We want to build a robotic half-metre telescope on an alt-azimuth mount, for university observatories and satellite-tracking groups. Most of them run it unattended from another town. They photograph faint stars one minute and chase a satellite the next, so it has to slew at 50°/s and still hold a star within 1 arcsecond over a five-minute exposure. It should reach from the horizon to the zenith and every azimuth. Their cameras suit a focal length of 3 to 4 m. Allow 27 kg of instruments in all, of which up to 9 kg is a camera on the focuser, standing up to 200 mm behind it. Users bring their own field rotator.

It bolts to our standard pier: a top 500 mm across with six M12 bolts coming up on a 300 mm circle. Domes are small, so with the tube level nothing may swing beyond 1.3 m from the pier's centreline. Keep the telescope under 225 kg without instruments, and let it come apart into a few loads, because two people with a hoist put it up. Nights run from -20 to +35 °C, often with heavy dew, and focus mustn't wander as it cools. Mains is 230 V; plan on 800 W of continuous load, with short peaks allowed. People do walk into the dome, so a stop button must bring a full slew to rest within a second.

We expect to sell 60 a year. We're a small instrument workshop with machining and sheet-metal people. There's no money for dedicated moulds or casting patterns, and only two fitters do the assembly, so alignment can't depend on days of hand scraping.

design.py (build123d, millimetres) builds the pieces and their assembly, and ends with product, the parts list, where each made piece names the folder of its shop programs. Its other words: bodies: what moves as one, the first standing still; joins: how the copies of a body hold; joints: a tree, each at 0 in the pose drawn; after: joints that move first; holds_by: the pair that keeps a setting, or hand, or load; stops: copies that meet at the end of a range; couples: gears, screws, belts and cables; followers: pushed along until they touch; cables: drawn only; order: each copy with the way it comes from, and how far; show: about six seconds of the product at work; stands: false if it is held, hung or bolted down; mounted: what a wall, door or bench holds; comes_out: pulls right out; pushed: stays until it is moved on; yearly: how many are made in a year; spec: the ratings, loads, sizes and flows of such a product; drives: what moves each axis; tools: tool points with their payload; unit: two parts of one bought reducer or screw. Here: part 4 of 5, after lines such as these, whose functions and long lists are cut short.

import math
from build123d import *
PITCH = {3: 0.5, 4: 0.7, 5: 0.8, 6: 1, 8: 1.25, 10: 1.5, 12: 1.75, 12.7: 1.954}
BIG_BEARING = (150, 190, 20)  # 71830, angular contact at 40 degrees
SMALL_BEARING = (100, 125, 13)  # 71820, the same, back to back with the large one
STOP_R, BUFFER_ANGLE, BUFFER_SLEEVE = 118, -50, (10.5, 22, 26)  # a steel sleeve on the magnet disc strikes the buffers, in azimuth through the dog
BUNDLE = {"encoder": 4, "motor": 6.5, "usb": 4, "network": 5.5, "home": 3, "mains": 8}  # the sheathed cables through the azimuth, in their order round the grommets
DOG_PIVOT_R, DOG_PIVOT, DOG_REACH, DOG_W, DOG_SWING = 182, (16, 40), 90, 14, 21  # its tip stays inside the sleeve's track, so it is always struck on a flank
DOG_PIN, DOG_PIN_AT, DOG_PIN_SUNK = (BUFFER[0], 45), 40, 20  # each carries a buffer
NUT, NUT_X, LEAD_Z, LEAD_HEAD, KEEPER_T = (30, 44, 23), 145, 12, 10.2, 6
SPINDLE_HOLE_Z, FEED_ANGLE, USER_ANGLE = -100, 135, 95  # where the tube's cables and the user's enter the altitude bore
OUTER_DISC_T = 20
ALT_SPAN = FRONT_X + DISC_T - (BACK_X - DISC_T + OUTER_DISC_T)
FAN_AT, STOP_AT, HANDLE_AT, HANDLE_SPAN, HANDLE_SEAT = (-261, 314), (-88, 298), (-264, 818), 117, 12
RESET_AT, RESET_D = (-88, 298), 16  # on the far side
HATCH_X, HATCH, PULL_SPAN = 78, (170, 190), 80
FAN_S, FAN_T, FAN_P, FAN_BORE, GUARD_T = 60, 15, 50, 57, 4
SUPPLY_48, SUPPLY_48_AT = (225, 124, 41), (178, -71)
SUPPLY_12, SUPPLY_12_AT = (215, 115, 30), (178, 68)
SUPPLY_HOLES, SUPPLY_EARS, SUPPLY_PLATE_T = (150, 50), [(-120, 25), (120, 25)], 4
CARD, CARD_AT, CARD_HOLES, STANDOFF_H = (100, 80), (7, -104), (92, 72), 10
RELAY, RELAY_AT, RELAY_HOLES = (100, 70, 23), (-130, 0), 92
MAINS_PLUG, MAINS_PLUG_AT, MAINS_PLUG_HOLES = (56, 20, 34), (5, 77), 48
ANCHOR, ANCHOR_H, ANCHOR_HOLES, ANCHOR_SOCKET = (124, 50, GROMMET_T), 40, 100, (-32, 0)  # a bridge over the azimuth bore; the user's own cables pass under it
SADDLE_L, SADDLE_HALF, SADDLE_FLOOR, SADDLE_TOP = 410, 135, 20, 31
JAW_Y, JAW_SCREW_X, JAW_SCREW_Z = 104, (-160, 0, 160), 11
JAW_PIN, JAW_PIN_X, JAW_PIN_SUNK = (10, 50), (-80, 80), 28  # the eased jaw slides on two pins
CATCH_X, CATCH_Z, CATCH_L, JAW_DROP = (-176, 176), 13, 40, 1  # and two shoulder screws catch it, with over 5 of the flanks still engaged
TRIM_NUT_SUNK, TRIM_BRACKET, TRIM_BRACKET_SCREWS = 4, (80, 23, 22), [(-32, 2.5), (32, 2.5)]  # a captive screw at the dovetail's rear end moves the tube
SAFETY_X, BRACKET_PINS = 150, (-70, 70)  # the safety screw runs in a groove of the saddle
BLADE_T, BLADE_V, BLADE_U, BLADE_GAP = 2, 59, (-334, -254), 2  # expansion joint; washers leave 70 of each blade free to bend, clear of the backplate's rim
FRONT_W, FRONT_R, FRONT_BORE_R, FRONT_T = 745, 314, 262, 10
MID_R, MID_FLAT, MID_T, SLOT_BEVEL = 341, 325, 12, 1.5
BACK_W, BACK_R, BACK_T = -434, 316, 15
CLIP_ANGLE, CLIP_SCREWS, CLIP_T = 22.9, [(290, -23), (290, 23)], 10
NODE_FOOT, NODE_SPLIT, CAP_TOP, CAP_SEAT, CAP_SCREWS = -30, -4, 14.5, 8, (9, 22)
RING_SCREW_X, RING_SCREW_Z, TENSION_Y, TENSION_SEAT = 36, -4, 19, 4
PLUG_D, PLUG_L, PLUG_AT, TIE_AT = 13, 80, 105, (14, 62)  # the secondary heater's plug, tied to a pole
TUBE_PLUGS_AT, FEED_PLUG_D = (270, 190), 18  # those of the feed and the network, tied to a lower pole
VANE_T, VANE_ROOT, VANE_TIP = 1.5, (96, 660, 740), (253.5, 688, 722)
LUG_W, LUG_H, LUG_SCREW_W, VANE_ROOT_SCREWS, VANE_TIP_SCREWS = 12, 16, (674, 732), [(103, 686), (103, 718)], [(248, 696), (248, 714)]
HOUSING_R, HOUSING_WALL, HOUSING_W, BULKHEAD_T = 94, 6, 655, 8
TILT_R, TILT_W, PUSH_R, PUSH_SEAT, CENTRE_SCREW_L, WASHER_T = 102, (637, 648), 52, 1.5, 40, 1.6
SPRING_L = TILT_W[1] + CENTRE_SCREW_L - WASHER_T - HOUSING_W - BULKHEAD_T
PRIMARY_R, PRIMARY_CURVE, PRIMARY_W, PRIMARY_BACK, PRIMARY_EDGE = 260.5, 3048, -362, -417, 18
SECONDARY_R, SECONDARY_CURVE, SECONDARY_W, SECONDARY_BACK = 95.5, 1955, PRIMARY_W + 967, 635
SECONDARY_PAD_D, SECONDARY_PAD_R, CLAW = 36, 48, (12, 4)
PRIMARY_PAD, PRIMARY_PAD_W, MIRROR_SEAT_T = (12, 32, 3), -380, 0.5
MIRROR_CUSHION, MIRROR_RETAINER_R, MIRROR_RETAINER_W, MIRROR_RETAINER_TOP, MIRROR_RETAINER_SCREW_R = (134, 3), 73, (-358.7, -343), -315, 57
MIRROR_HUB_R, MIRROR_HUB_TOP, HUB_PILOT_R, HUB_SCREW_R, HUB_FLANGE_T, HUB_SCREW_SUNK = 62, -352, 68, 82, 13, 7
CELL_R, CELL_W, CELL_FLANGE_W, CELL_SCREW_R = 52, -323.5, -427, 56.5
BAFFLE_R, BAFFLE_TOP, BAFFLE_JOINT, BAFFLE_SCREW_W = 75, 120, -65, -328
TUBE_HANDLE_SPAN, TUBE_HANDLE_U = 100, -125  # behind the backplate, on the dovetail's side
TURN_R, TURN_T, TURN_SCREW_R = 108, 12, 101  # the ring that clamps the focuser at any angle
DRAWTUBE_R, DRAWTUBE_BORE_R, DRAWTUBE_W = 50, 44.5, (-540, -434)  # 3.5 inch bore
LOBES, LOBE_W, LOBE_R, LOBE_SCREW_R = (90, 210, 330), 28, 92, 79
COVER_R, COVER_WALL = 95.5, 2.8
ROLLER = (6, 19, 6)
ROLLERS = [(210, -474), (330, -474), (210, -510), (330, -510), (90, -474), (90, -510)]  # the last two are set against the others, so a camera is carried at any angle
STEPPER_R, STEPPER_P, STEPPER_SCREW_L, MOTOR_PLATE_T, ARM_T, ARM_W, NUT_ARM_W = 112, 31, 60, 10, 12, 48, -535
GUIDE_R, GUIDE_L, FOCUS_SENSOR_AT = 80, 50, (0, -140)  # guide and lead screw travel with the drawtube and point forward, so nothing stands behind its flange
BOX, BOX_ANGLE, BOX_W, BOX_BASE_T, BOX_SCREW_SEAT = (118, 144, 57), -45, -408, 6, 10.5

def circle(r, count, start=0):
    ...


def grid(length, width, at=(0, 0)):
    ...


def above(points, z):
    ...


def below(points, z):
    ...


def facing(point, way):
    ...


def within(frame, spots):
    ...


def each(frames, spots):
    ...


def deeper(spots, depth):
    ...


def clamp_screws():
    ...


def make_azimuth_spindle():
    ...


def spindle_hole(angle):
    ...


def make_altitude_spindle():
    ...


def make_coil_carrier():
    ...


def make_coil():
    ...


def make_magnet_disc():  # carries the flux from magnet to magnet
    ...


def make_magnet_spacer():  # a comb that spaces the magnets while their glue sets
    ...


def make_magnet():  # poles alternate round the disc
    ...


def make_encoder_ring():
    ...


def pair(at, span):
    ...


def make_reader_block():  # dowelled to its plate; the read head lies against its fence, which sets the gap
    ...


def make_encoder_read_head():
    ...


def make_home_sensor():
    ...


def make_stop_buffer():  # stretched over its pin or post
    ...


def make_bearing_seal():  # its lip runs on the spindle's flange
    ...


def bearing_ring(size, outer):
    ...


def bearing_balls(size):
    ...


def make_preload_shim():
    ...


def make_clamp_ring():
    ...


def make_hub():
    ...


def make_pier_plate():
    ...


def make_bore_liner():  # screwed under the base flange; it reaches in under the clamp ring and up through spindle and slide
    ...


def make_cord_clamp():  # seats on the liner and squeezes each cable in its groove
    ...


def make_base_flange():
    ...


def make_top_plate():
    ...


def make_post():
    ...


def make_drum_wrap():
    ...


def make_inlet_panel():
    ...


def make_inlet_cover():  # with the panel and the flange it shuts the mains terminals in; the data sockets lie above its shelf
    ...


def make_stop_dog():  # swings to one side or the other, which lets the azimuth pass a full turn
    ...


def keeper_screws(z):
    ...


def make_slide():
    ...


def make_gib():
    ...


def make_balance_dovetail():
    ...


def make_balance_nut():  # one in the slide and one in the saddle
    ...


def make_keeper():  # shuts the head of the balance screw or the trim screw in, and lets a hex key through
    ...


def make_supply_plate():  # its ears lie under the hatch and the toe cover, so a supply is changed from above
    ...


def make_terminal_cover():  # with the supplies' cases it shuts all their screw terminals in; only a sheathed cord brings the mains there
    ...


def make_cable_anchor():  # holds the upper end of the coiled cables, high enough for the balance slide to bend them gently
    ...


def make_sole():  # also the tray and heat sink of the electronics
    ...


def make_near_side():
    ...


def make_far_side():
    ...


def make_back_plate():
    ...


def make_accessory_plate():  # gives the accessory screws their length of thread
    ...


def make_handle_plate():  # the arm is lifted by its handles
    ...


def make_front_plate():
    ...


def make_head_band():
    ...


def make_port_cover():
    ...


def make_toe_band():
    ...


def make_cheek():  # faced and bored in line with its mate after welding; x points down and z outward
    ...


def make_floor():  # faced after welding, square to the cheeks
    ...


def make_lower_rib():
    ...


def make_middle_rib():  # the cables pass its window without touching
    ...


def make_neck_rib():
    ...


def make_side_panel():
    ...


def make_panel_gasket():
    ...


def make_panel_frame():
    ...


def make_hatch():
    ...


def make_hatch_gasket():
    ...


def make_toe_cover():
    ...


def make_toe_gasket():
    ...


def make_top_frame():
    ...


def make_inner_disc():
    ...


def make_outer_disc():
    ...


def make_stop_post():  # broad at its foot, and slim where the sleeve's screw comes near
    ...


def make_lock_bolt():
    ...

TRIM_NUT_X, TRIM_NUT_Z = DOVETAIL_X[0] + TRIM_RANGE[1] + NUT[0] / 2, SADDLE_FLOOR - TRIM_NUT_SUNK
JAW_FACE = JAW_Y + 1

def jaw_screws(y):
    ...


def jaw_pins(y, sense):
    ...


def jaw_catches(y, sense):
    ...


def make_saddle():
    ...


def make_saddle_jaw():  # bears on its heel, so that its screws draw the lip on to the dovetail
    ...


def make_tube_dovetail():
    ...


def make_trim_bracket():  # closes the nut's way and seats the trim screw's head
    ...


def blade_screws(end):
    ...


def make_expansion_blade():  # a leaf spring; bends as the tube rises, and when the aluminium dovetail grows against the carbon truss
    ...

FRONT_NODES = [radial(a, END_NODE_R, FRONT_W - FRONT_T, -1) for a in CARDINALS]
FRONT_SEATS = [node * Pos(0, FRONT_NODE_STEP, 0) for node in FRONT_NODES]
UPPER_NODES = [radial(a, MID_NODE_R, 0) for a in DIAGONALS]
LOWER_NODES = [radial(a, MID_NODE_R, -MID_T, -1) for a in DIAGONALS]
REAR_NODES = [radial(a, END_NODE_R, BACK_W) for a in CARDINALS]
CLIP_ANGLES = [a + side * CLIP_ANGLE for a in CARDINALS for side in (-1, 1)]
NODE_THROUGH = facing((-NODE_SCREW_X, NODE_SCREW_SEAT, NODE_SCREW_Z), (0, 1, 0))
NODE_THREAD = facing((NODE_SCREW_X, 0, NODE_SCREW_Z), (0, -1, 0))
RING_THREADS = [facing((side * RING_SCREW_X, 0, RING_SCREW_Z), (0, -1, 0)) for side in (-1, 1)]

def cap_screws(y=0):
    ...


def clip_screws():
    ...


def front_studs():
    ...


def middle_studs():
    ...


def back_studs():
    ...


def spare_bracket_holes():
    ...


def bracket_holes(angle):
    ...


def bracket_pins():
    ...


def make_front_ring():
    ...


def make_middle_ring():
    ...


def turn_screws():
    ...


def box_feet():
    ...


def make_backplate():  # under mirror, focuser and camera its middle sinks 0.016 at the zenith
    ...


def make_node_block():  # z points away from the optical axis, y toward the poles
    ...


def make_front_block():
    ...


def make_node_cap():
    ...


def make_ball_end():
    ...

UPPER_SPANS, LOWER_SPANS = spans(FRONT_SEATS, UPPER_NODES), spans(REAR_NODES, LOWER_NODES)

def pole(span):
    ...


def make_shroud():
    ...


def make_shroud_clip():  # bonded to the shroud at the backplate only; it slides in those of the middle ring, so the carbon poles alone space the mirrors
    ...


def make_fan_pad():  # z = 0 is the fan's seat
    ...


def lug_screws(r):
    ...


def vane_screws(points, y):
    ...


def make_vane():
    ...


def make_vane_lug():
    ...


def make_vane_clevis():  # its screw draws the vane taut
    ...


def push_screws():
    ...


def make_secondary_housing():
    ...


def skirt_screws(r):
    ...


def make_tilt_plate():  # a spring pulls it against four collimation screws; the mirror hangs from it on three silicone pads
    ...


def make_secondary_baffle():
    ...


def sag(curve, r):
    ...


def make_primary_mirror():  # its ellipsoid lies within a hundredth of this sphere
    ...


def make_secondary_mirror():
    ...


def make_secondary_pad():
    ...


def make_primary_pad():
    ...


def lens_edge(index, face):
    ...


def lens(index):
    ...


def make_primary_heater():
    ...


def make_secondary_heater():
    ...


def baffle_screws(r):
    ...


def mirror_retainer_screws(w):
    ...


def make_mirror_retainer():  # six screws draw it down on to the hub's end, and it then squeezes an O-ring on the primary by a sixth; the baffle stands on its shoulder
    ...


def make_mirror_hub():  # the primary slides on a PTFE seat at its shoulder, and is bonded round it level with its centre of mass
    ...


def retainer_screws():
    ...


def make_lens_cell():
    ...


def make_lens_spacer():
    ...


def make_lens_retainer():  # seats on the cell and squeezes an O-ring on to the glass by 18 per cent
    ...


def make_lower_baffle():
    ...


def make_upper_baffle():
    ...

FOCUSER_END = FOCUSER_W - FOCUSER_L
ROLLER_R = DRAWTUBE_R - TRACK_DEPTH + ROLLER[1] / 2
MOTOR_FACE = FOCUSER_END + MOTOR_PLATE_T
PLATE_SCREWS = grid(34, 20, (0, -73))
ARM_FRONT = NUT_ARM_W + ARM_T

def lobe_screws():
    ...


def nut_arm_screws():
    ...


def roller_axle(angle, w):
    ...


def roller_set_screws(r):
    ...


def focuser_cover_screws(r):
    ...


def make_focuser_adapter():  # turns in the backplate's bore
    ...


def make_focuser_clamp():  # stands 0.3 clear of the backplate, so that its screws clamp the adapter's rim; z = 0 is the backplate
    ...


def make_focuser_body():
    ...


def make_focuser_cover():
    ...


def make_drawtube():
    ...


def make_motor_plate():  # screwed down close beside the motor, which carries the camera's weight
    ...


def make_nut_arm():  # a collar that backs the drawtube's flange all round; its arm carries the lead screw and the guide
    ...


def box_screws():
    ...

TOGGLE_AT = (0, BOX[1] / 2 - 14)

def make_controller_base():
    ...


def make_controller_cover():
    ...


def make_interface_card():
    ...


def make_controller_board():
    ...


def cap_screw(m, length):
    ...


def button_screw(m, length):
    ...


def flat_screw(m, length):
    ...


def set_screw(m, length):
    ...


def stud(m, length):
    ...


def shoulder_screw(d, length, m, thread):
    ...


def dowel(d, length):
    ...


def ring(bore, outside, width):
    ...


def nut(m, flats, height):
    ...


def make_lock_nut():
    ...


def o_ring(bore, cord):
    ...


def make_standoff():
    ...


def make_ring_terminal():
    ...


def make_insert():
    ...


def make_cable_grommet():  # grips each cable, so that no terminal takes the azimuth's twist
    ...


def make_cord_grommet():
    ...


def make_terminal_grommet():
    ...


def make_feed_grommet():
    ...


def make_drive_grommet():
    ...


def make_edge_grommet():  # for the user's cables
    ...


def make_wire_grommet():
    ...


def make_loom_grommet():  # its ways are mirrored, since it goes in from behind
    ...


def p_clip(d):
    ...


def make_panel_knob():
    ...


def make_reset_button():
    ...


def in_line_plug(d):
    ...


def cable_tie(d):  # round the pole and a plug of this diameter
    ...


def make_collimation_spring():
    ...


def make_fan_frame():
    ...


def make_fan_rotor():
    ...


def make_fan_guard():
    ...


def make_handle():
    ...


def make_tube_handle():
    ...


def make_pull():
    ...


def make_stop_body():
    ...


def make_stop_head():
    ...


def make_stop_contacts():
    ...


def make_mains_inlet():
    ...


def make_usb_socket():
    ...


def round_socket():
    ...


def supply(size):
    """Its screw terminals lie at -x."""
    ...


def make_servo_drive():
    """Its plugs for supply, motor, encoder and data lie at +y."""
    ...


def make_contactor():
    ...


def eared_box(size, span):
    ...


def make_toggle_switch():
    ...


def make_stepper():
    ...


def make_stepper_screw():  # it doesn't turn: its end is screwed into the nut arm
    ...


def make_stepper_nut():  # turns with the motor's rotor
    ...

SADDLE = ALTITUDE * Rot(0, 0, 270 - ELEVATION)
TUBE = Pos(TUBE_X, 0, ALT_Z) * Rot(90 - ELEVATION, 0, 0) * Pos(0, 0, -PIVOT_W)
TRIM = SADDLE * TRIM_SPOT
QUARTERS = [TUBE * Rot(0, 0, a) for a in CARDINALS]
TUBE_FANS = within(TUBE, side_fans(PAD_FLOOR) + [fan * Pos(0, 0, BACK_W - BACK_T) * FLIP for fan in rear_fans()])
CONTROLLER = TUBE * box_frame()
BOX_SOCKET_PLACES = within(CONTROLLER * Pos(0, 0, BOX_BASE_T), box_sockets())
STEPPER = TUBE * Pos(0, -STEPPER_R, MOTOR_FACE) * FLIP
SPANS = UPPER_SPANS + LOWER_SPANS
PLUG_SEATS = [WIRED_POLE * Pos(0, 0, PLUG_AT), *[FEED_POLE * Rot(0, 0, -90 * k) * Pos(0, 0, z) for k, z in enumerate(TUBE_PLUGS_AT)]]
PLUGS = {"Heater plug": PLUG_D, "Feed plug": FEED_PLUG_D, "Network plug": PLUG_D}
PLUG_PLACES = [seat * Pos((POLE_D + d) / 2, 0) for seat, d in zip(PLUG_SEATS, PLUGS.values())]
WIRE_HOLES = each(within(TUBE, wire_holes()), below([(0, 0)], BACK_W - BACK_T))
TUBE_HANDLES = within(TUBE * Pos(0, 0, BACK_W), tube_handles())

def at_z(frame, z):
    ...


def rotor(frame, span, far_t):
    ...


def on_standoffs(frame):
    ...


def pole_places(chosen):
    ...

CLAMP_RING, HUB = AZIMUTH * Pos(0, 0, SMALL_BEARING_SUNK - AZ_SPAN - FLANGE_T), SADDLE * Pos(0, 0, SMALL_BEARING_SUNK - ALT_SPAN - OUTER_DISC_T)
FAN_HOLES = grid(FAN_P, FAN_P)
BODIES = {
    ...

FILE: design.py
    "saddle": {
        "Altitude spindle": [SADDLE], "Hub": [HUB], "Saddle": [SADDLE], "Saddle jaw": [SADDLE],
        "Hub screw": within(HUB, below(clamp_screws(), -16.5)),
        "Feed grommet": [SADDLE * spindle_hole(FEED_ANGLE)], "Edge grommet": [SADDLE * spindle_hole(USER_ANGLE)],
        "Jaw screw": within(SADDLE, jaw_screws(SADDLE_HALF - 9)), "Jaw pin": within(SADDLE, jaw_pins(JAW_Y - JAW_PIN_SUNK, 1)), "Jaw catch": within(SADDLE, jaw_catches(JAW_FACE, -1)),
        "Balance nut": within(SADDLE, below([(TRIM_NUT_X, 0)], TRIM_NUT_Z)), "Balance nut screw": within(SADDLE, above(pair((TRIM_NUT_X, 0), 28), TRIM_NUT_Z + NUT[2] - 9)),
        **rotor(SADDLE, ALT_SPAN, OUTER_DISC_T),
    },
    "tube": {
        "Tube dovetail": [SADDLE], "Safety screw": within(SADDLE, below([(SAFETY_X, 0)], SADDLE_FLOOR)),
        "Bracket screw": within(TUBE, above(bracket_holes(180), 0)), "Bracket pin": within(TUBE, above(bracket_pins(), -MID_T - 10)),
        "Trim bracket": [TRIM], "Trim bracket screw": within(TRIM, above(TRIM_BRACKET_SCREWS, TRIM_BRACKET[2] - 7)),
        "Keeper": at_z(TRIM, TRIM_BRACKET[2]), "Keeper screw": within(TRIM, keeper_screws(TRIM_BRACKET[2] + KEEPER_T)),
        "Blade washer": within(TUBE, below(blade_screws(1) + blade_screws(0), BACK_W - BACK_T)),
        "Expansion blade": within(TUBE, below(pair((0, 0), 2 * BLADE_V), BACK_W - BACK_T - BLADE_GAP)),
        "Blade screw": within(TUBE, below(blade_screws(1) + blade_screws(0), BACK_W - BACK_T - BLADE_GAP - BLADE_T)),
        "Front ring": at_z(TUBE, FRONT_W), "Middle ring": [TUBE], "Backplate": at_z(TUBE, BACK_W),
        "Ring stud": within(TUBE, above(front_studs(), FRONT_W) + above(middle_studs(), 0) + above(back_studs(), BACK_W)), "Blanking screw": within(TUBE, above(spare_bracket_holes(), 0)),
        "Front block": within(TUBE, FRONT_NODES), "Node block": within(TUBE, UPPER_NODES + LOWER_NODES + REAR_NODES),
        "Node cap": within(TUBE, FRONT_SEATS + UPPER_NODES + LOWER_NODES + REAR_NODES),
        "Node cap screw": within(TUBE, each(FRONT_SEATS + UPPER_NODES + LOWER_NODES + REAR_NODES, above(cap_screws(), CAP_SEAT))),
        "Middle node screw": within(TUBE, each(UPPER_NODES + LOWER_NODES, [NODE_THROUGH])),
        "Rear node screw": within(TUBE, each(REAR_NODES, [NODE_THROUGH])),
        "Backplate screw": within(TUBE, each(REAR_NODES, deeper([NODE_THREAD], -BACK_T))),
        "Front ring screw": within(TUBE, each(FRONT_NODES, deeper(RING_THREADS, -FRONT_T))),
        "Upper pole": pole_places(UPPER_SPANS), "Lower pole": pole_places(LOWER_SPANS),
        "Ball end": [TUBE * facing(p, q - p) for a, b, _ in SPANS for p, q in ((a, b), (b, a))],
        **{name: [place] for name, place in zip(PLUGS, PLUG_PLACES)},
        "Cable tie": each(PLUG_SEATS[::2], [Pos(0, 0, z) for z in TIE_AT]), "Feed tie": [PLUG_SEATS[1] * Pos(0, 0, z) for z in TIE_AT],
        "Wire grommet": WIRE_HOLES[:-1], "Loom grommet": WIRE_HOLES[-1:],
        "Tube handle": TUBE_HANDLES, "Handle screw": each(TUBE_HANDLES, above(pair((0, 0), TUBE_HANDLE_SPAN), HANDLE_SEAT)),
        "Shroud": [TUBE], "Fan pad": TUBE_FANS[:4], "Pad insert": each(TUBE_FANS[:4], above(FAN_HOLES, 0)),
        "Shroud clip": [TUBE * Rot(0, 0, a) * Pos(0, 0, w) for w in (BACK_W, -MID_T - CLIP_T) for a in CLIP_ANGLES],
        "Rear clip screw": within(TUBE, below(clip_screws(), BACK_W - BACK_T)), "Front clip screw": within(TUBE, above(clip_screws(), 0)),
        "Fan frame": TUBE_FANS, "Fan rotor": TUBE_FANS, "Fan guard": deeper(TUBE_FANS, -FAN_T), "Fan screw": each(TUBE_FANS, above(FAN_HOLES, FAN_T + GUARD_T)),
        "Vane": QUARTERS, "Vane lug": QUARTERS, "Vane clevis": QUARTERS,
        "Lug screw": each(QUARTERS, lug_screws(HOUSING_R + LUG_H)),
        "Vane root screw": each(QUARTERS, vane_screws(VANE_ROOT_SCREWS, -VANE_T / 2)), "Vane tip screw": each(QUARTERS, vane_screws(VANE_TIP_SCREWS, -VANE_T / 2)),
        "Tension screw": within(TUBE, each(FRONT_NODES, above([(0, TENSION_Y)], TENSION_SEAT))),
        **{name: [TUBE] for name in ("Secondary housing", "Tilt plate", "Secondary mirror", "Secondary heater", "Secondary baffle", "Primary mirror", "Primary heater", "Mirror hub",
                                     "Lens cell", "Front lens", "Rear lens", "Lens spacer", "Lower baffle", "Upper baffle")},
        "Skirt screw": within(TUBE, skirt_screws(TILT_R + 6)),
        "Secondary pad": within(TUBE, above(circle(SECONDARY_PAD_R, 3, 90), SECONDARY_BACK)), "Primary pad": [TUBE * Rot(0, 0, 60 * k) * Pos(0, 0, PRIMARY_PAD_W) for k in range(6)],
        "Mirror seat": at_z(TUBE, PRIMARY_BACK - MIRROR_SEAT_T), "Mirror cushion": at_z(TUBE, (PRIMARY_W + sag(PRIMARY_CURVE, sum(MIRROR_CUSHION) / 2) + MIRROR_RETAINER_W[0]) / 2),
        "Mirror retainer": [TUBE], "Mirror retainer screw": within(TUBE, mirror_retainer_screws(MIRROR_RETAINER_TOP)),
        "Collimation spring": at_z(TUBE, HOUSING_W + BULKHEAD_T), "Spring washer": at_z(TUBE, HOUSING_W + BULKHEAD_T + SPRING_L),
        "Centre screw": at_z(TUBE, TILT_W[1]), "Collimation screw": within(TUBE, above(push_screws(), TILT_W[1] - PUSH_SEAT + 35)),
        "Collimation nut": within(TUBE, above(push_screws(), HOUSING_W + BULKHEAD_T)),
        "Mirror screw": within(TUBE, below(circle(HUB_SCREW_R, 6), BACK_W - BACK_T + HUB_SCREW_SUNK)),
        "Lens cushion": at_z(TUBE, (lens_edge(0, 0) + CELL_W) / 2), "Lens retainer": at_z(TUBE, CELL_W), "Retainer screw": within(TUBE, above(retainer_screws(), CELL_W + 2)),
        "Cell screw": within(TUBE, below(circle(CELL_SCREW_R, 4), CELL_FLANGE_W - 5)),
        "Baffle screw": within(TUBE, baffle_screws(BAFFLE_R - 6.75)),
        "Focuser clamp": at_z(TUBE, BACK_W - BACK_T), "Focuser clamp screw": within(TUBE, below(turn_screws(), BACK_W - BACK_T - TURN_T + 5.5)),
        "Controller base": [CONTROLLER], "Controller foot screw": within(CONTROLLER, above(box_feet(), BOX_BASE_T)),
        "Controller board": [CONTROLLER * Pos(0, 0, BOX_BASE_T + STANDOFF_H) * Rot(0, 0, 90)], **on_standoffs(CONTROLLER * Pos(0, 0, BOX_BASE_T) * Rot(0, 0, 90)),
        "Controller cover": at_z(CONTROLLER, BOX_BASE_T), "Controller screw": within(CONTROLLER, above(box_screws(), BOX_BASE_T + BOX_SCREW_SEAT)),
        **{name: within(CONTROLLER, above([TOGGLE_AT], BOX_BASE_T + BOX[2])) for name in ("Controller switch", "Switch nut")},
        "Network socket": BOX_SOCKET_PLACES[:1], "Camera outlet": BOX_SOCKET_PLACES[1:], "Socket nut": deeper(BOX_SOCKET_PLACES, 6),
    },
    "trim screw": {"Trim screw": at_z(TRIM, TRIM_BRACKET[2] - LEAD_HEAD)},
    "focuser": {
        **{name: [TUBE] for name in ("Focuser adapter", "Focuser body", "Focuser cover")},
        "Focuser screw": within(TUBE, below(lobe_screws(), FOCUSER_END + 7)), "Focuser cover screw": within(TUBE, focuser_cover_screws(COVER_R)),
        "Roller": within(TUBE, deeper([roller_axle(*at) for at in ROLLERS], ROLLER[2] / 2)),
        "Roller pin": within(TUBE, deeper([roller_axle(*at) for at in ROLLERS], LOBE_W / 2)),
        "Roller set screw": within(TUBE, roller_set_screws(ROLLER_R + ROLLER[0] / 2 + 10)),
        "Motor plate": at_z(TUBE, MOTOR_FACE), "Motor plate screw": within(TUBE, below(PLATE_SCREWS, FOCUSER_END)),
        "Focus sensor": within(TUBE, below([FOCUS_SENSOR_AT], ARM_FRONT + 0.5)), "Focus sensor nut": within(TUBE, above([FOCUS_SENSOR_AT], MOTOR_FACE)),
        "Focus motor": [STEPPER], "Focus motor screw": within(STEPPER, above(grid(STEPPER_P, STEPPER_P), MOTOR_PLATE_T)),
    },
    "focus screw": {"Focus nut": [STEPPER]},
    "drawtube": {
        "Drawtube": [TUBE], "Nut arm": at_z(TUBE, NUT_ARM_W), "Nut arm screw": within(TUBE, below(nut_arm_screws(), DRAWTUBE_W[0])),
        "Focus lead screw": within(TUBE, above([(0, -STEPPER_R)], ARM_FRONT)), "Focus guide": within(TUBE, above([(0, -GUIDE_R)], ARM_FRONT)),
    },
}


def places(name):
    return [place for body in BODIES.values() for place in body.get(name, [])]


def placed(name, piece):
    return [place * piece for place in places(name)]


if __name__ == "__main__":
    assembly = Compound(children=[
        *placed("Pier plate", make_pier_plate()),  # Pier plate
        *placed("Base flange", make_base_flange()),  # Base flange
        *placed("Post", make_post()),  # Post
        *placed("Drum wrap", make_drum_wrap()),  # Drum wrap
        *placed("Top plate", make_top_plate()),  # Top plate
        *placed("Inlet panel", make_inlet_panel()),  # Inlet panel
        *placed("Inlet cover", make_inlet_cover()),  # Inlet cover
        *placed("Stop dog", make_stop_dog()),  # Stop dog
        *placed("Azimuth spindle", make_azimuth_spindle()),  # Azimuth spindle
        *placed("Altitude spindle", make_altitude_spindle()),  # Altitude spindle
        *placed("Coil carrier", make_coil_carrier()),  # Coil carrier
        *placed("Magnet disc", make_magnet_disc()),  # Magnet disc
        *placed("Magnet spacer", make_magnet_spacer()),  # Magnet spacer
        *placed("Reader block", make_reader_block()),  # Reader block
        *placed("Preload shim", make_preload_shim()),  # Preload shim
        *placed("Clamp ring", make_clamp_ring()),  # Clamp ring
        *placed("Bore liner", make_bore_liner()),  # Bore liner
        *placed("Cord clamp", make_cord_clamp()),  # Cord clamp
        *placed("Slide", make_slide()),  # Slide
        *placed("Gib", make_gib()),  # Gib
        *placed("Keeper", make_keeper()),  # Keeper
        *placed("Balance dovetail", make_balance_dovetail()),  # Balance dovetail
        *placed("Balance nut", make_balance_nut()),  # Balance nut
        *placed("Sole", make_sole()),  # Sole
        *placed("Supply plate", make_supply_plate()),  # Supply plate
        *placed("Terminal cover", make_terminal_cover()),  # Terminal cover
        *placed("Cable anchor", make_cable_anchor()),  # Cable anchor
        *placed("Accessory plate", make_accessory_plate()),  # Accessory plate
        *placed("Handle plate", make_handle_plate()),  # Handle plate
        *placed("Near side", make_near_side()),  # Near side
        *placed("Far side", make_far_side()),  # Far side
        *placed("Back plate", make_back_plate()),  # Back plate
        *placed("Front plate", make_front_plate()),  # Front plate
        *placed("Head band", make_head_band()),  # Head band
        *placed("Toe band", make_toe_band()),  # Toe band
        *placed("Cheek", make_cheek()),  # Cheek
        *placed("Floor", make_floor()),  # Floor
        *placed("Lower rib", make_lower_rib()),  # Lower rib
        *placed("Middle rib", make_middle_rib()),  # Middle rib
        *placed("Neck rib", make_neck_rib()),  # Neck rib
        *placed("Panel frame", make_panel_frame()),  # Panel frame
        *placed("Top frame", make_top_frame()),  # Top frame
        *placed("Side panel", make_side_panel()),  # Side panel
        *placed("Hatch", make_hatch()),  # Hatch
        *placed("Toe cover", make_toe_cover()),  # Toe cover
        *placed("Hatch gasket", make_hatch_gasket()),  # Hatch gasket
        *placed("Toe gasket", make_toe_gasket()),  # Toe gasket
        *placed("Panel gasket", make_panel_gasket()),  # Panel gasket
        *placed("Port cover", make_port_cover()),  # Port cover
        *placed("Inner disc", make_inner_disc()),  # Inner disc
        *placed("Outer disc", make_outer_disc()),  # Outer disc
        *placed("Stop post", make_stop_post()),  # Stop post
        *placed("Hub", make_hub()),  # Hub
        *placed("Lock bolt", make_lock_bolt()),  # Lock bolt
        *placed("Saddle", make_saddle()),  # Saddle
        *placed("Saddle jaw", make_saddle_jaw()),  # Saddle jaw
        *placed("Tube dovetail", make_tube_dovetail()),  # Tube dovetail
        *placed("Trim bracket", make_trim_bracket()),  # Trim bracket
        *placed("Expansion blade", make_expansion_blade()),  # Expansion blade
        *placed("Front ring", make_front_ring()),  # Front ring
        *placed("Middle ring", make_middle_ring()),  # Middle ring
        *placed("Backplate", make_backplate()),  # Backplate
        *placed("Front block", make_front_block()),  # Front block
        *placed("Node block", make_node_block()),  # Node block
        *placed("Node cap", make_node_cap()),  # Node cap
        *placed("Ball end", make_ball_end()),  # Ball end
        *placed("Shroud", make_shroud()),  # Shroud
        *placed("Shroud clip", make_shroud_clip()),  # Shroud clip
        *placed("Fan pad", make_fan_pad()),  # Fan pad
        *placed("Vane", make_vane()),  # Vane
        *placed("Vane lug", make_vane_lug()),  # Vane lug
        *placed("Vane clevis", make_vane_clevis()),  # Vane clevis
        *placed("Secondary housing", make_secondary_housing()),  # Secondary housing
        *placed("Tilt plate", make_tilt_plate()),  # Tilt plate
        *placed("Collimation spring", make_collimation_spring()),  # Collimation spring
        *placed("Secondary baffle", make_secondary_baffle()),  # Secondary baffle
        *placed("Mirror hub", make_mirror_hub()),  # Mirror hub
        *placed("Mirror retainer", make_mirror_retainer()),  # Mirror retainer
        *placed("Lens cell", make_lens_cell()),  # Lens cell
        *placed("Lens spacer", make_lens_spacer()),  # Lens spacer
        *placed("Lens retainer", make_lens_retainer()),  # Lens retainer
        *placed("Lower baffle", make_lower_baffle()),  # Lower baffle
        *placed("Upper baffle", make_upper_baffle()),  # Upper baffle
        *placed("Focuser adapter", make_focuser_adapter()),  # Focuser adapter
        *placed("Focuser body", make_focuser_body()),  # Focuser body
        *placed("Focuser clamp", make_focuser_clamp()),  # Focuser clamp
        *placed("Focuser cover", make_focuser_cover()),  # Focuser cover
        *placed("Drawtube", make_drawtube()),  # Drawtube
        *placed("Motor plate", make_motor_plate()),  # Motor plate
        *placed("Nut arm", make_nut_arm()),  # Nut arm
        *placed("Controller base", make_controller_base()),  # Controller base
        *placed("Controller cover", make_controller_cover()),  # Controller cover
        *placed("Controller board", make_controller_board()),  # Controller board
        *placed("Interface card", make_interface_card()),  # Interface card
        *placed("Primary mirror", make_primary_mirror()),  # Primary mirror
        *placed("Secondary mirror", make_secondary_mirror()),  # Secondary mirror
        *placed("Primary pad", make_primary_pad()),  # Primary pad
        *placed("Secondary pad", make_secondary_pad()),  # Secondary pad
        *placed("Mirror seat", ring(2 * MIRROR_HUB_R + 0.5, 150, MIRROR_SEAT_T)),  # Mirror seat
        *placed("Mirror cushion", o_ring(*MIRROR_CUSHION)),  # Mirror cushion
        *placed("Front lens", lens(0)),  # Front lens
        *placed("Rear lens", lens(1)),  # Rear lens
        *placed("Primary heater", make_primary_heater()),  # Primary heater
        *placed("Secondary heater", make_secondary_heater()),  # Secondary heater
        *placed("Upper pole", pole(UPPER_SPANS[0])),  # Upper pole
        *placed("Lower pole", pole(LOWER_SPANS[0])),  # Lower pole
        *placed("Coil", make_coil()),  # Coil
        *placed("Magnet", make_magnet()),  # Magnet
        *placed("Large bearing outer ring", bearing_ring(BIG_BEARING, True)),  # Large bearing outer ring
        *placed("Large bearing balls", bearing_balls(BIG_BEARING)),  # Large bearing balls
        *placed("Large bearing inner ring", bearing_ring(BIG_BEARING, False)),  # Large bearing inner ring
        *placed("Small bearing outer ring", bearing_ring(SMALL_BEARING, True)),  # Small bearing outer ring
        *placed("Small bearing balls", bearing_balls(SMALL_BEARING)),  # Small bearing balls
        *placed("Small bearing inner ring", bearing_ring(SMALL_BEARING, False)),  # Small bearing inner ring
        *placed("Bearing seal", make_bearing_seal()),  # Bearing seal
        *placed("Encoder ring", make_encoder_ring()),  # Encoder ring
        *placed("Encoder read head", make_encoder_read_head()),  # Encoder read head
        *placed("Home sensor", make_home_sensor()),  # Home sensor
        *placed("Mains inlet", make_mains_inlet()),  # Mains inlet
        *placed("USB socket", make_usb_socket()),  # USB socket
        *placed("Network socket", round_socket()),  # Network socket
        *placed("Camera outlet", round_socket()),  # Camera outlet
        *placed("Socket nut", nut(12, 14, 3)),  # Socket nut
        *placed("Motor supply", supply(SUPPLY_48)),  # Motor supply
        *placed("Auxiliary supply", supply(SUPPLY_12)),  # Auxiliary supply
        *placed("Servo drive", make_servo_drive()),  # Servo drive
        *placed("Contactor", make_contactor()),  # Contactor
        *placed("Safety relay", eared_box(RELAY, RELAY_HOLES)),  # Safety relay
        *placed("Mains plug", eared_box(MAINS_PLUG, MAINS_PLUG_HOLES)),  # Mains plug
        *placed("Earth terminal", make_ring_terminal()),  # Earth terminal
        *placed("Earth washer", ring(4.3, 8, 0.5)),  # Earth washer
        *placed("Stop legend", ring(22.3, 60, 1)),  # Stop legend
        *placed("Stop body", make_stop_body()),  # Stop body
        *placed("Stop nut", ring(22, 29, 5)),  # Stop nut
        *placed("Stop contacts", make_stop_contacts()),  # Stop contacts
        *placed("Stop head", make_stop_head()),  # Stop head
        *placed("Reset button", make_reset_button()),  # Reset button
        *placed("Reset nut", nut(RESET_D, 18, 3)),  # Reset nut
        *placed("Fan frame", make_fan_frame()),  # Fan frame
        *placed("Fan rotor", make_fan_rotor()),  # Fan rotor
        *placed("Fan guard", make_fan_guard()),  # Fan guard
        *placed("Handle", make_handle()),  # Handle
        *placed("Tube handle", make_tube_handle()),  # Tube handle
        *placed("Hatch pull", make_pull()),  # Hatch pull
        *placed("Controller switch", make_toggle_switch()),  # Controller switch
        *placed("Focus motor", make_stepper()),  # Focus motor
        *placed("Focus lead screw", make_stepper_screw()),  # Focus lead screw
        *placed("Focus nut", make_stepper_nut()),  # Focus nut
        *placed("Focus sensor", stud(5, 25)),  # Focus sensor
        *placed("Focus sensor nut", nut(5, 7, 2.5)),  # Focus sensor nut
        *placed("Roller", ring(*ROLLER)),  # Roller
        *placed("Standoff", make_standoff()),  # Standoff
        *placed("Dog pivot", shoulder_screw(*DOG_PIVOT, 12, 18)),  # Dog pivot
        *placed("Focus guide", shoulder_screw(8, GUIDE_L, 6, 11)),  # Focus guide
        *placed("Centre screw", shoulder_screw(8, CENTRE_SCREW_L, 6, 11)),  # Centre screw
        *placed("Jaw catch", shoulder_screw(8, CATCH_L, 6, 11)),  # Jaw catch
        *placed("Balance screw", cap_screw(10, 100)),  # Balance screw
        *placed("Trim screw", cap_screw(10, 180)),  # Trim screw
        *placed("Pier screw", cap_screw(12.7, 31.75)),  # Pier screw
        *placed("Elbow fan nut", make_lock_nut()),  # Elbow fan nut
        *placed("Switch nut", nut(6, 8, 1.6)),  # Switch nut
        *placed("Spring washer", ring(8.4, 16, WASHER_T)),  # Spring washer
        *placed("Blade washer", ring(5.3, 10, BLADE_GAP)),  # Blade washer
        *placed("Anchor spacer", ring(5.3, 10, ANCHOR_H)),  # Anchor spacer
        *placed("Pad insert", make_insert()),  # Pad insert
        *placed("Inlet cover insert", make_insert()),  # Inlet cover insert
        *placed("Load dowel", dowel(8, 16)),  # Load dowel
        *placed("Rotor dowel", dowel(6, 16)),  # Rotor dowel
        *placed("Reader dowel", dowel(4, 20)),  # Reader dowel
        *placed("Post dowel", dowel(5, 20)),  # Post dowel
        *placed("Disc dowel", dowel(5, 16)),  # Disc dowel
        *placed("Jaw pin", dowel(*JAW_PIN)),  # Jaw pin
        *placed("Dog pin", dowel(*DOG_PIN)),  # Dog pin
        *placed("Bracket pin", dowel(6, 20)),  # Bracket pin
        *placed("Roller set screw", set_screw(4, 10)),  # Roller set screw
        *placed("Lens cushion", o_ring(85, 2)),  # Lens cushion
        *placed("Stop buffer", make_stop_buffer()),  # Stop buffer
        *placed("Roller pin", dowel(6, 28)),  # Roller pin
        *placed("Stop post stud", stud(12, 25)),  # Stop post stud
        *placed("Collimation nut", nut(6, 10, 3)),  # Collimation nut
        *placed("Buffer sleeve", ring(*BUFFER_SLEEVE)),  # Buffer sleeve
        *placed("Heater plug", in_line_plug(PLUG_D)),  # Heater plug
        *placed("Feed plug", in_line_plug(FEED_PLUG_D)),  # Feed plug
        *placed("Network plug", in_line_plug(PLUG_D)),  # Network plug
        *placed("Cable tie", cable_tie(PLUG_D)),  # Cable tie
        *placed("Feed tie", cable_tie(FEED_PLUG_D)),  # Feed tie
        *placed("Encoder clip", p_clip(BUNDLE["encoder"])),  # Encoder clip
        *placed("Home clip", p_clip(BUNDLE["home"])),  # Home clip
        *placed("Cable grommet", make_cable_grommet()),  # Cable grommet
        *placed("Cord grommet", make_cord_grommet()),  # Cord grommet

        *placed("Terminal grommet", make_terminal_grommet()),  # Terminal grommet
        *placed("Feed grommet", make_feed_grommet()),  # Feed grommet
        *placed("Drive grommet", make_drive_grommet()),  # Drive grommet
        *placed("Edge grommet", make_edge_grommet()),  # Edge grommet
        *placed("Wire grommet", make_wire_grommet()),  # Wire grommet
        *placed("Loom grommet", make_loom_grommet()),  # Loom grommet
        *placed("Board screw", cap_screw(3, 6)),  # Board screw
        *placed("Retainer screw", cap_screw(3, 8)),  # Retainer screw
        *placed("Focus motor screw", cap_screw(3, 14)),  # Focus motor screw
        *placed("Encoder screw", cap_screw(3, 10)),  # Encoder screw
        *placed("Cell screw", cap_screw(3, 12)),  # Cell screw
        *placed("Sensor screw", cap_screw(3, 20)),  # Sensor screw
        *placed("Vane tip screw", cap_screw(4, 8)),  # Vane tip screw
        *placed("Earth screw", cap_screw(4, 8)),  # Earth screw
        *placed("Inlet panel screw", cap_screw(4, 12)),  # Inlet panel screw
        *placed("Clamp screw", cap_screw(4, 12)),  # Clamp screw
        *placed("Drive screw", cap_screw(4, 12)),  # Drive screw
        *placed("Supply plate screw", cap_screw(4, 12)),  # Supply plate screw
        *placed("Pull screw", cap_screw(4, 12)),  # Pull screw
        *placed("Vane root screw", cap_screw(4, 12)),  # Vane root screw
        *placed("Carrier screw", cap_screw(4, 16)),  # Carrier screw
        *placed("Controller screw", cap_screw(4, 16)),  # Controller screw
        *placed("Lug screw", cap_screw(4, 20)),  # Lug screw
        *placed("Reader screw", cap_screw(4, 25)),  # Reader screw
        *placed("Hub screw", cap_screw(4, 25)),  # Hub screw
        *placed("Terminal cover screw", cap_screw(4, 50)),  # Terminal cover screw
        *placed("Keeper screw", cap_screw(5, 16)),  # Keeper screw
        *placed("Blade screw", cap_screw(5, 12)),  # Blade screw
        *placed("Controller foot screw", cap_screw(5, 12)),  # Controller foot screw
        *placed("Disc screw", cap_screw(5, 16)),  # Disc screw
        *placed("Focuser clamp screw", cap_screw(5, 16)),  # Focuser clamp screw
        *placed("Bracket screw", cap_screw(5, 20)),  # Bracket screw
        *placed("Tension screw", cap_screw(5, 45)),  # Tension screw
        *placed("Anchor screw", cap_screw(5, 55)),  # Anchor screw
        *placed("Panel knob", make_panel_knob()),  # Panel knob
        *placed("Safety screw", cap_screw(6, 12)),  # Safety screw
        *placed("Rotor screw", cap_screw(6, 20)),  # Rotor screw
        *placed("Mirror screw", cap_screw(6, 20)),  # Mirror screw
        *placed("Handle screw", cap_screw(6, 25)),  # Handle screw
        *placed("Balance nut screw", cap_screw(6, 25)),  # Balance nut screw
        *placed("Lock screw", cap_screw(6, 25)),  # Lock screw
        *placed("Node cap screw", cap_screw(6, 25)),  # Node cap screw
        *placed("Rear node screw", cap_screw(6, 25)),  # Rear node screw
        *placed("Backplate screw", cap_screw(6, 30)),  # Backplate screw
        *placed("Trim bracket screw", cap_screw(6, 30)),  # Trim bracket screw
        *placed("Collimation screw", cap_screw(6, 35)),  # Collimation screw
        *placed("Middle node screw", cap_screw(6, 40)),  # Middle node screw
        *placed("Focuser screw", cap_screw(6, 60)),  # Focuser screw
        *placed("Way screw", cap_screw(8, 16)),  # Way screw
        *placed("Post screw", cap_screw(8, 25)),  # Post screw
        *placed("Buffer screw", cap_screw(10, 35)),  # Buffer screw
        *placed("Jaw screw", cap_screw(8, 40)),  # Jaw screw
        *placed("Gib screw", cap_screw(8, 70)),  # Gib screw
        *placed("Load screw", cap_screw(10, 25)),  # Load screw
        *placed("Inlet screw", button_screw(3, 8)),  # Inlet screw
        *placed("Panel screw", button_screw(3, 10)),  # Panel screw
        *placed("Wrap screw", button_screw(4, 8)),  # Wrap screw
        *placed("Port screw", button_screw(4, 8)),  # Port screw
        *placed("Ring stud", button_screw(4, 8)),  # Ring stud
        *placed("Focuser cover screw", button_screw(4, 8)),  # Focuser cover screw
        *placed("Guard screw", button_screw(4, 10)),  # Guard screw
        *placed("Cable clip screw", button_screw(4, 10)),  # Cable clip screw
        *placed("Liner screw", button_screw(4, 12)),  # Liner screw
        *placed("Inlet cover screw", button_screw(4, 10)),  # Inlet cover screw
        *placed("Skirt screw", button_screw(4, 12)),  # Skirt screw
        *placed("Baffle screw", button_screw(4, 12)),  # Baffle screw
        *placed("Mirror retainer screw", cap_screw(4, 45)),  # Mirror retainer screw
        *placed("Fan screw", button_screw(4, 25)),  # Fan screw
        *placed("Elbow fan screw", button_screw(4, 30)),  # Elbow fan screw
        *placed("Blanking screw", button_screw(5, 10)),  # Blanking screw
        *placed("Motor plate screw", button_screw(5, 20)),  # Motor plate screw
        *placed("Front clip screw", button_screw(5, 20)),  # Front clip screw
        *placed("Rear clip screw", button_screw(5, 25)),  # Rear clip screw
        *placed("Accessory screw", button_screw(8, 16)),  # Accessory screw
        *placed("Front ring screw", button_screw(8, 25)),  # Front ring screw
        *placed("Cover screw", flat_screw(4, 10)),  # Cover screw
        *placed("Nut arm screw", flat_screw(4, 16)),  # Nut arm screw
        *placed("Cord clamp screw", flat_screw(4, 30)),  # Cord clamp screw
        *placed("Supply screw", flat_screw(4, 8)),  # Supply screw
        *placed("Sole screw", flat_screw(8, 25)),  # Sole screw
    ])


# ---- The product
def copies(body, name, pick=slice(None)):
    before = sum(len(parts.get(name, [])) for parts in list(BODIES.values())[:list(BODIES).index(body)])
    return [f"{name}-{before + k + 1}" for k in range(len(BODIES[body][name]))][pick]


def one(body, name, index=0):
    return copies(body, name)[index]


def xyz(vector):
    return [round(c, 5) for c in vector]


def z_of(frame):
    return Plane(frame).z_dir


def made(material, finish, *names):
    return {name: {"folder": name.lower().replace(" ", "_"), "material": material, "finish": finish} for name in names}


def unit(bought, finish, material, grams, *threads):
    listed = [{"male": male, "d": d, "pitch": pitch, "from": [*at, start], "to": [*at, end]} for male, d, pitch, spots, start, end in threads for at in spots]
    return {"bought": bought, "finish": finish, "material": material, "grams": grams, **({"threads": listed} if listed else {})}


ALLOY, SHEET = "aluminium 6061-T6", "aluminium 5052-H32"
ANODISED, PAINTED, WHITE, BLACK = "#17171b anodised", "#17171b paint", "#e9e6e4 paint", "black plastic"
AXIS = [(0, 0)]
LARGE, SMALL = "thin section bearing 150 x 190 x 20, angular 40 degrees, 71830", "thin section bearing 100 x 125 x 13, angular 40 degrees, 71820"
STOP_BUTTON, FAN = "mushroom emergency stop switch, 22.3 hole, latching, two closed contacts, 10 A", "DC fan 60 x 15, 12 V 1.8 W"
RESET_BUTTON = "panel push button 16 mm, momentary, one open contact, 36 V 2 A"
FOCUS_MOTOR = "NEMA 17 non-captive lead screw stepper, 1.3 A, Tr8 x 2 cut to 60, M5 end"
PIECES = {
    **made(ALLOY, "aluminium", "Pier plate", "Post", "Reader block", "Stop post", "Clamp ring"),
    **made("steel C45", "zinc steel", "Azimuth spindle", "Altitude spindle"), **made("stainless steel 420", "ground steel", "Preload shim"),
    **made(ALLOY, WHITE, "Base flange"),
    **made(SHEET, WHITE, "Drum wrap", "Inlet panel", "Near side", "Far side", "Back plate", "Front plate", "Head band", "Toe band", "Cheek", "Floor", "Lower rib", "Middle rib", "Neck rib",
           "Panel frame", "Top frame", "Accessory plate", "Handle plate", "Side panel", "Hatch", "Toe cover", "Port cover"),
    **made(ALLOY, ANODISED, "Top plate", "Coil carrier", "Slide", "Balance dovetail", "Sole", "Inner disc", "Outer disc", "Hub", "Lock bolt", "Saddle", "Saddle jaw", "Tube dovetail",
           "Front ring", "Middle ring", "Backplate", "Front block", "Node block", "Ball end", "Shroud clip", "Vane lug", "Vane clevis", "Secondary housing", "Tilt plate",
           "Mirror hub", "Lens cell", "Lens spacer", "Lens retainer", "Focuser adapter", "Focuser clamp", "Focuser body", "Motor plate", "Nut arm", "Controller base", "Trim bracket", "Mirror retainer"),
    **made("aluminium 7075-T6", ANODISED, "Drawtube"),
    **made(ALLOY, "#1766b8 anodised", "Node cap"),
    **made(SHEET, PAINTED, "Shroud"), **made(SHEET, "aluminium", "Magnet spacer", "Supply plate", "Cable anchor", "Cord clamp"),
    **made("mild steel S235", "zinc steel", "Magnet disc", "Stop dog"),
    **made("stainless steel 304", PAINTED, "Vane", "Keeper"), **made("stainless spring steel 301", PAINTED, "Expansion blade"), **made("stainless steel 304", "stainless steel", "Collimation spring"),
    **made("brass C360", "brass", "Gib", "Balance nut"),
    **made("PA12", BLACK, "Fan pad", "Secondary baffle", "Lower baffle", "Upper baffle", "Focuser cover", "Controller cover"), **made("PETG", BLACK, "Bore liner"),
    **made("ABS V0", BLACK, "Inlet cover", "Terminal cover"), **made("foam", "black rubber", "Hatch gasket", "Toe gasket", "Panel gasket"),
    **made("FR4", "green plastic", "Interface card", "Controller board"),
    "Primary mirror": unit("primary mirror 521 mm, f/3 ellipsoid, conical, fused silica, aluminised", "chrome", "glass", 17700),
    "Secondary mirror": unit("secondary mirror 191 mm, spherical, fused silica, aluminised", "chrome", "glass", 1750),
    "Primary pad": unit("RTV silicone adhesive, 30 Shore A, cured in place, 12 x 32 x 3", "black rubber", "silicone", 1.3),
    "Secondary pad": unit("RTV silicone adhesive, 30 Shore A, cured in place, 36 x 2", "black rubber", "silicone", 2.2),
    "Mirror seat": unit("PTFE shim ring 124.5 x 150 x 0.5", "white plastic", "PTFE", 6),
    "Front lens": unit("corrector lens 90 mm, front meniscus, BK7, coated", "clear", "glass", 245),
    "Rear lens": unit("corrector lens 90 mm, rear meniscus, F2, coated", "clear", "glass", 235),
    "Primary heater": unit("polyimide foil heater 400 mm, 12 V 40 W, with thermistor and thermal fuse", BLACK, "polyimide", 55),
    "Secondary heater": unit("polyimide foil heater 186 mm, 12 V 10 W, with thermistor and thermal fuse", BLACK, "polyimide", 8),
    "Upper pole": unit("carbon fibre tube 25 x 22, 635 long", "#1b1b1f plastic", "carbon fibre", 109),
    "Lower pole": unit("carbon fibre tube 25 x 22, 372 long", "#1b1b1f plastic", "carbon fibre", 64),
    "Coil": unit("self-bonded air-core motor coil, 66 turns of 1.4 mm", "copper", "copper", 116),
    "Magnet": unit("neodymium block magnet 50 x 20 x 10, N52", "nickel", "neodymium", 75),
    "Large bearing outer ring": unit(LARGE, "ground steel", "bearing steel", 529), "Small bearing outer ring": unit(SMALL, "ground steel", "bearing steel", 142),
    "Large bearing inner ring": unit(LARGE, "ground steel", "bearing steel", 470), "Small bearing inner ring": unit(SMALL, "ground steel", "bearing steel", 127),
    "Large bearing balls": unit(LARGE, "brass", "steel balls in a brass cage", 145), "Small bearing balls": unit(SMALL, "brass", "steel balls in a brass cage", 38),
    "Bearing seal": unit("low-friction shaft seal 175 x 190 x 6", "black rubber", "NBR rubber", 16),
    "Encoder ring": unit("optical encoder ring 152 mm, 18,880,000 counts", "stainless steel", "stainless steel", 425),
    "Encoder read head": unit("optical encoder read head, 5 V 150 mA", BLACK, "aluminium", 12),
    "Home sensor": unit("reflective optical home sensor, 5 V 20 mA", BLACK, "plastic", 4),
    "Mains inlet": unit("IEC 60320 C14 mains inlet module with rocker switch and fuse, 250 V 10 A", BLACK, "PA6", 32),
    "USB socket": unit("panel socket USB-C, M12 x 1", "nickel", "brass", 14, (True, 12, 1, AXIS, 0, -18)),
    "Network socket": unit("panel socket M12 x 1, X-coded, gigabit network", "nickel", "brass", 16, (True, 12, 1, AXIS, 0, -18)),
    "Camera outlet": unit("panel socket M12 x 1, T-coded, 63 V 12 A", "nickel", "brass", 16, (True, 12, 1, AXIS, 0, -18)),
    "Socket nut": unit("panel nut M12 x 1, 14 across flats", "nickel", "brass", 1.5, (False, 12, 1, AXIS, 0, 3)),
    "Motor supply": unit("enclosed power supply 48 V 600 W, 12.5 A, 25 A for 5 s, 225 x 124 x 41", "aluminium", "aluminium", 950, (False, 4, 0.7, grid(*SUPPLY_HOLES), 0, 5.5)),
    "Auxiliary supply": unit("enclosed power supply 12 V 200 W, 17 A, 215 x 115 x 30", "aluminium", "aluminium", 660, (False, 4, 0.7, grid(*SUPPLY_HOLES), 0, 5.5)),
    "Servo drive": unit("brushless servo drive 20 to 80 V, 12 A, 25 A peak, encoder, home and quick-stop inputs, RS-485", "dark grey paint", "aluminium", 440),
    "Contactor": unit("DC contactor 60 V 50 A, coil 12 V 3 W", BLACK, "PA6", 180),
    "Safety relay": unit("safety relay 12 V 2 W, two channels, two instant contacts and one delayed by 0.5 s, monitored reset", "#f2c713 plastic", "PA6", 170),
    "Mains plug": unit("mains plug and header, three poles, locking, earth first, touch-proof, 250 V 16 A", BLACK, "PA6", 35),
    "Cable grommet": unit("split cable grommet for a 36 mm hole, six ways, with strain relief", "black rubber", "EPDM rubber", 11),
    "Cord grommet": unit("cord grommet for a 16 mm hole and an 8 mm cord, with strain relief", "black rubber", "EPDM rubber", 2),
    "Terminal grommet": unit("cord grommet for a 12 mm hole and a 7 mm cord, with strain relief", "black rubber", "EPDM rubber", 1),
    "Feed grommet": unit("split cable grommet for a 22 mm hole, two ways, with strain relief", "black rubber", "EPDM rubber", 6),
    "Drive grommet": unit("split cable grommet for a 22 mm hole, three ways, with strain relief", "black rubber", "EPDM rubber", 6),
    "Edge grommet": unit("split edge grommet for a 22 mm hole, 16 mm bore", "black rubber", "EPDM rubber", 4),
    "Wire grommet": unit("split cable grommet for a 25 mm hole, one way", "black rubber", "EPDM rubber", 6),
    "Loom grommet": unit("split cable grommet for a 25 mm hole, four ways, with strain relief", "black rubber", "EPDM rubber", 5),
    "Encoder clip": unit("nylon P-clip 4 mm, 10 wide, M4", BLACK, "PA6", 0.55), "Home clip": unit("nylon P-clip 3 mm, 10 wide, M4", BLACK, "PA6", 0.5),
    "Panel knob": unit("knurled panel screw M6 x 12, head 13 x 10", "blackened steel", "steel", 12, (True, 6, PITCH[6], AXIS, 0, -12)),
    "Reset button": unit(RESET_BUTTON, "stainless steel", "stainless steel", 14, (True, RESET_D, 1, AXIS, 0, -15)), "Reset nut": unit(RESET_BUTTON, "nickel", "brass", 2, (False, RESET_D, 1, AXIS, 0, 3)),
    "Buffer sleeve": unit("spacer sleeve 10.5 x 22 x 26", "zinc steel", "steel", 60), "Stop buffer": unit("cellular polyurethane buffer ring 19.5 x 54 x 25", "black rubber", "polyurethane rubber, cellular", 27),
    "Anchor spacer": unit("spacer sleeve 5.3 x 10 x 40", "aluminium", "aluminium", 6), "Blade washer": unit("spacer washer 5.3 x 10 x 2", "stainless steel", "stainless steel", 0.9),
    "Dog pin": unit("hardened dowel pin ISO 8734, 20 m6 x 45", "ground steel", "hardened steel", 111), "Jaw pin": unit("hardened dowel pin ISO 8734, 10 m6 x 50", "ground steel", "hardened steel", 31),
    "Balance screw": unit("socket cap screw M10 x 100, threaded to the head", "stainless steel", "stainless steel", 62, (True, 10, PITCH[10], AXIS, 0, -100)),
    "Trim screw": unit("socket cap screw M10 x 180, threaded to the head", "stainless steel", "stainless steel", 102, (True, 10, PITCH[10], AXIS, 0, -180)),
    "Heater plug": unit("in-line plug and socket, four poles, 13 x 80, 3 A", BLACK, "PA6", 12), "Cable tie": unit("cable tie 3.6 x 140", BLACK, "PA66", 0.6),
    "Feed plug": unit("in-line plug and socket, four poles, 18 x 80, 16 A, for 2.5 mm2", BLACK, "PA6", 32), "Feed tie": unit("cable tie 3.6 x 200", BLACK, "PA66", 0.8),
    "Network plug": unit("in-line plug and socket, eight poles, screened, 13 x 80", BLACK, "PA6", 20),
    "Earth terminal": unit("crimp ring terminal M4, 1.5 mm2", "tin", "copper", 1), "Earth washer": unit("toothed lock washer DIN 6798 A, M4", "stainless steel", "stainless steel", 0.1),
    "Stop legend": unit("emergency stop legend disc 60 mm", "#f2c713 plastic", "plastic", 3),
    "Stop body": unit(STOP_BUTTON, "#f2c713 plastic", "PA6", 14, (True, 22, 1.5, AXIS, -0.5, -13)), "Stop head": unit(STOP_BUTTON, "#d2232a plastic", "PA6", 16),
    "Stop nut": unit(STOP_BUTTON, BLACK, "PA6", 2, (False, 22, 1.5, AXIS, 0, 5)), "Stop contacts": unit(STOP_BUTTON, BLACK, "PA6", 28),
    "Fan frame": unit(FAN, BLACK, "PBT", 24), "Fan rotor": unit(FAN, BLACK, "PBT", 16), "Fan guard": unit("finger guard for 60 mm fans", BLACK, "ABS", 8),
    "Handle": unit("bridge handle 117 mm, for M6", BLACK, "PA6-GF30", 75), "Tube handle": unit("bridge handle 100 mm, for M6", BLACK, "PA6-GF30", 60),
    "Hatch pull": unit("bow handle 80 mm, M4", "blackened steel", "steel", 42, (False, 4, 0.7, pair((0, 0), PULL_SPAN), 0, 10)),
    "Controller switch": unit("miniature toggle switch 6 mm, 28 V 10 A", "nickel", "brass", 6, (True, 6, 0.75, AXIS, -3, 5)),
    "Switch nut": unit("panel nut M6 x 0.75, 8 across flats", "nickel", "brass", 0.4, (False, 6, 0.75, AXIS, 0, 1.6)),
    "Focus motor": unit(FOCUS_MOTOR, "black paint", "laminated steel", 214, (False, 3, 0.5, grid(STEPPER_P, STEPPER_P), 0, -4.5)),
    "Focus lead screw": unit(FOCUS_MOTOR, "rolled steel", "stainless steel 304", 21, (True, 8, 2, AXIS, 3, STEPPER_SCREW_L), (True, 5, PITCH[5], AXIS, 0, -ARM_T)),
    "Focus nut": unit(FOCUS_MOTOR, "brass", "brass", 14, (False, 8, 2, AXIS, -16, 1)),
    "Focus sensor": unit("inductive proximity sensor M5 x 25, 1 mm on all metals, 12 V 10 mA", "stainless steel", "stainless steel", 4, (True, 5, 0.5, AXIS, 0, -25)),
    "Focus sensor nut": unit("panel nut M5 x 0.5, 7 across flats", "nickel", "brass", 0.5, (False, 5, 0.5, AXIS, 0, 2.5)),
    "Standoff": unit("hexagon standoff M3 x 10, male and female", "nickel", "brass", 2, (True, 3, 0.5, AXIS, 0, -6), (False, 3, 0.5, AXIS, STANDOFF_H, STANDOFF_H - 7)),
    "Dog pivot": unit("shoulder screw 16 x 40, M12", "blackened steel", "steel", 115, (True, 12, PITCH[12], AXIS, 0, -18)),
    "Jaw catch": unit("shoulder screw 8 x 40, M6", "stainless steel", "stainless steel", 23, (True, 6, 1, AXIS, 0, -11)),
    "Centre screw": unit("shoulder screw 8 x 40, M6", "stainless steel", "stainless steel", 23, (True, 6, 1, AXIS, 0, -11)),
    "Focus guide": unit("shoulder screw 8 x 50, M6", "stainless steel", "stainless steel", 27, (True, 6, 1, AXIS, 0, -11)),
    "Pier screw": unit("socket cap screw 1/2-13 UNC x 1 1/4", "stainless steel", "stainless steel", 54, (True, 12.7, PITCH[12.7], AXIS, 0, -31.75)),
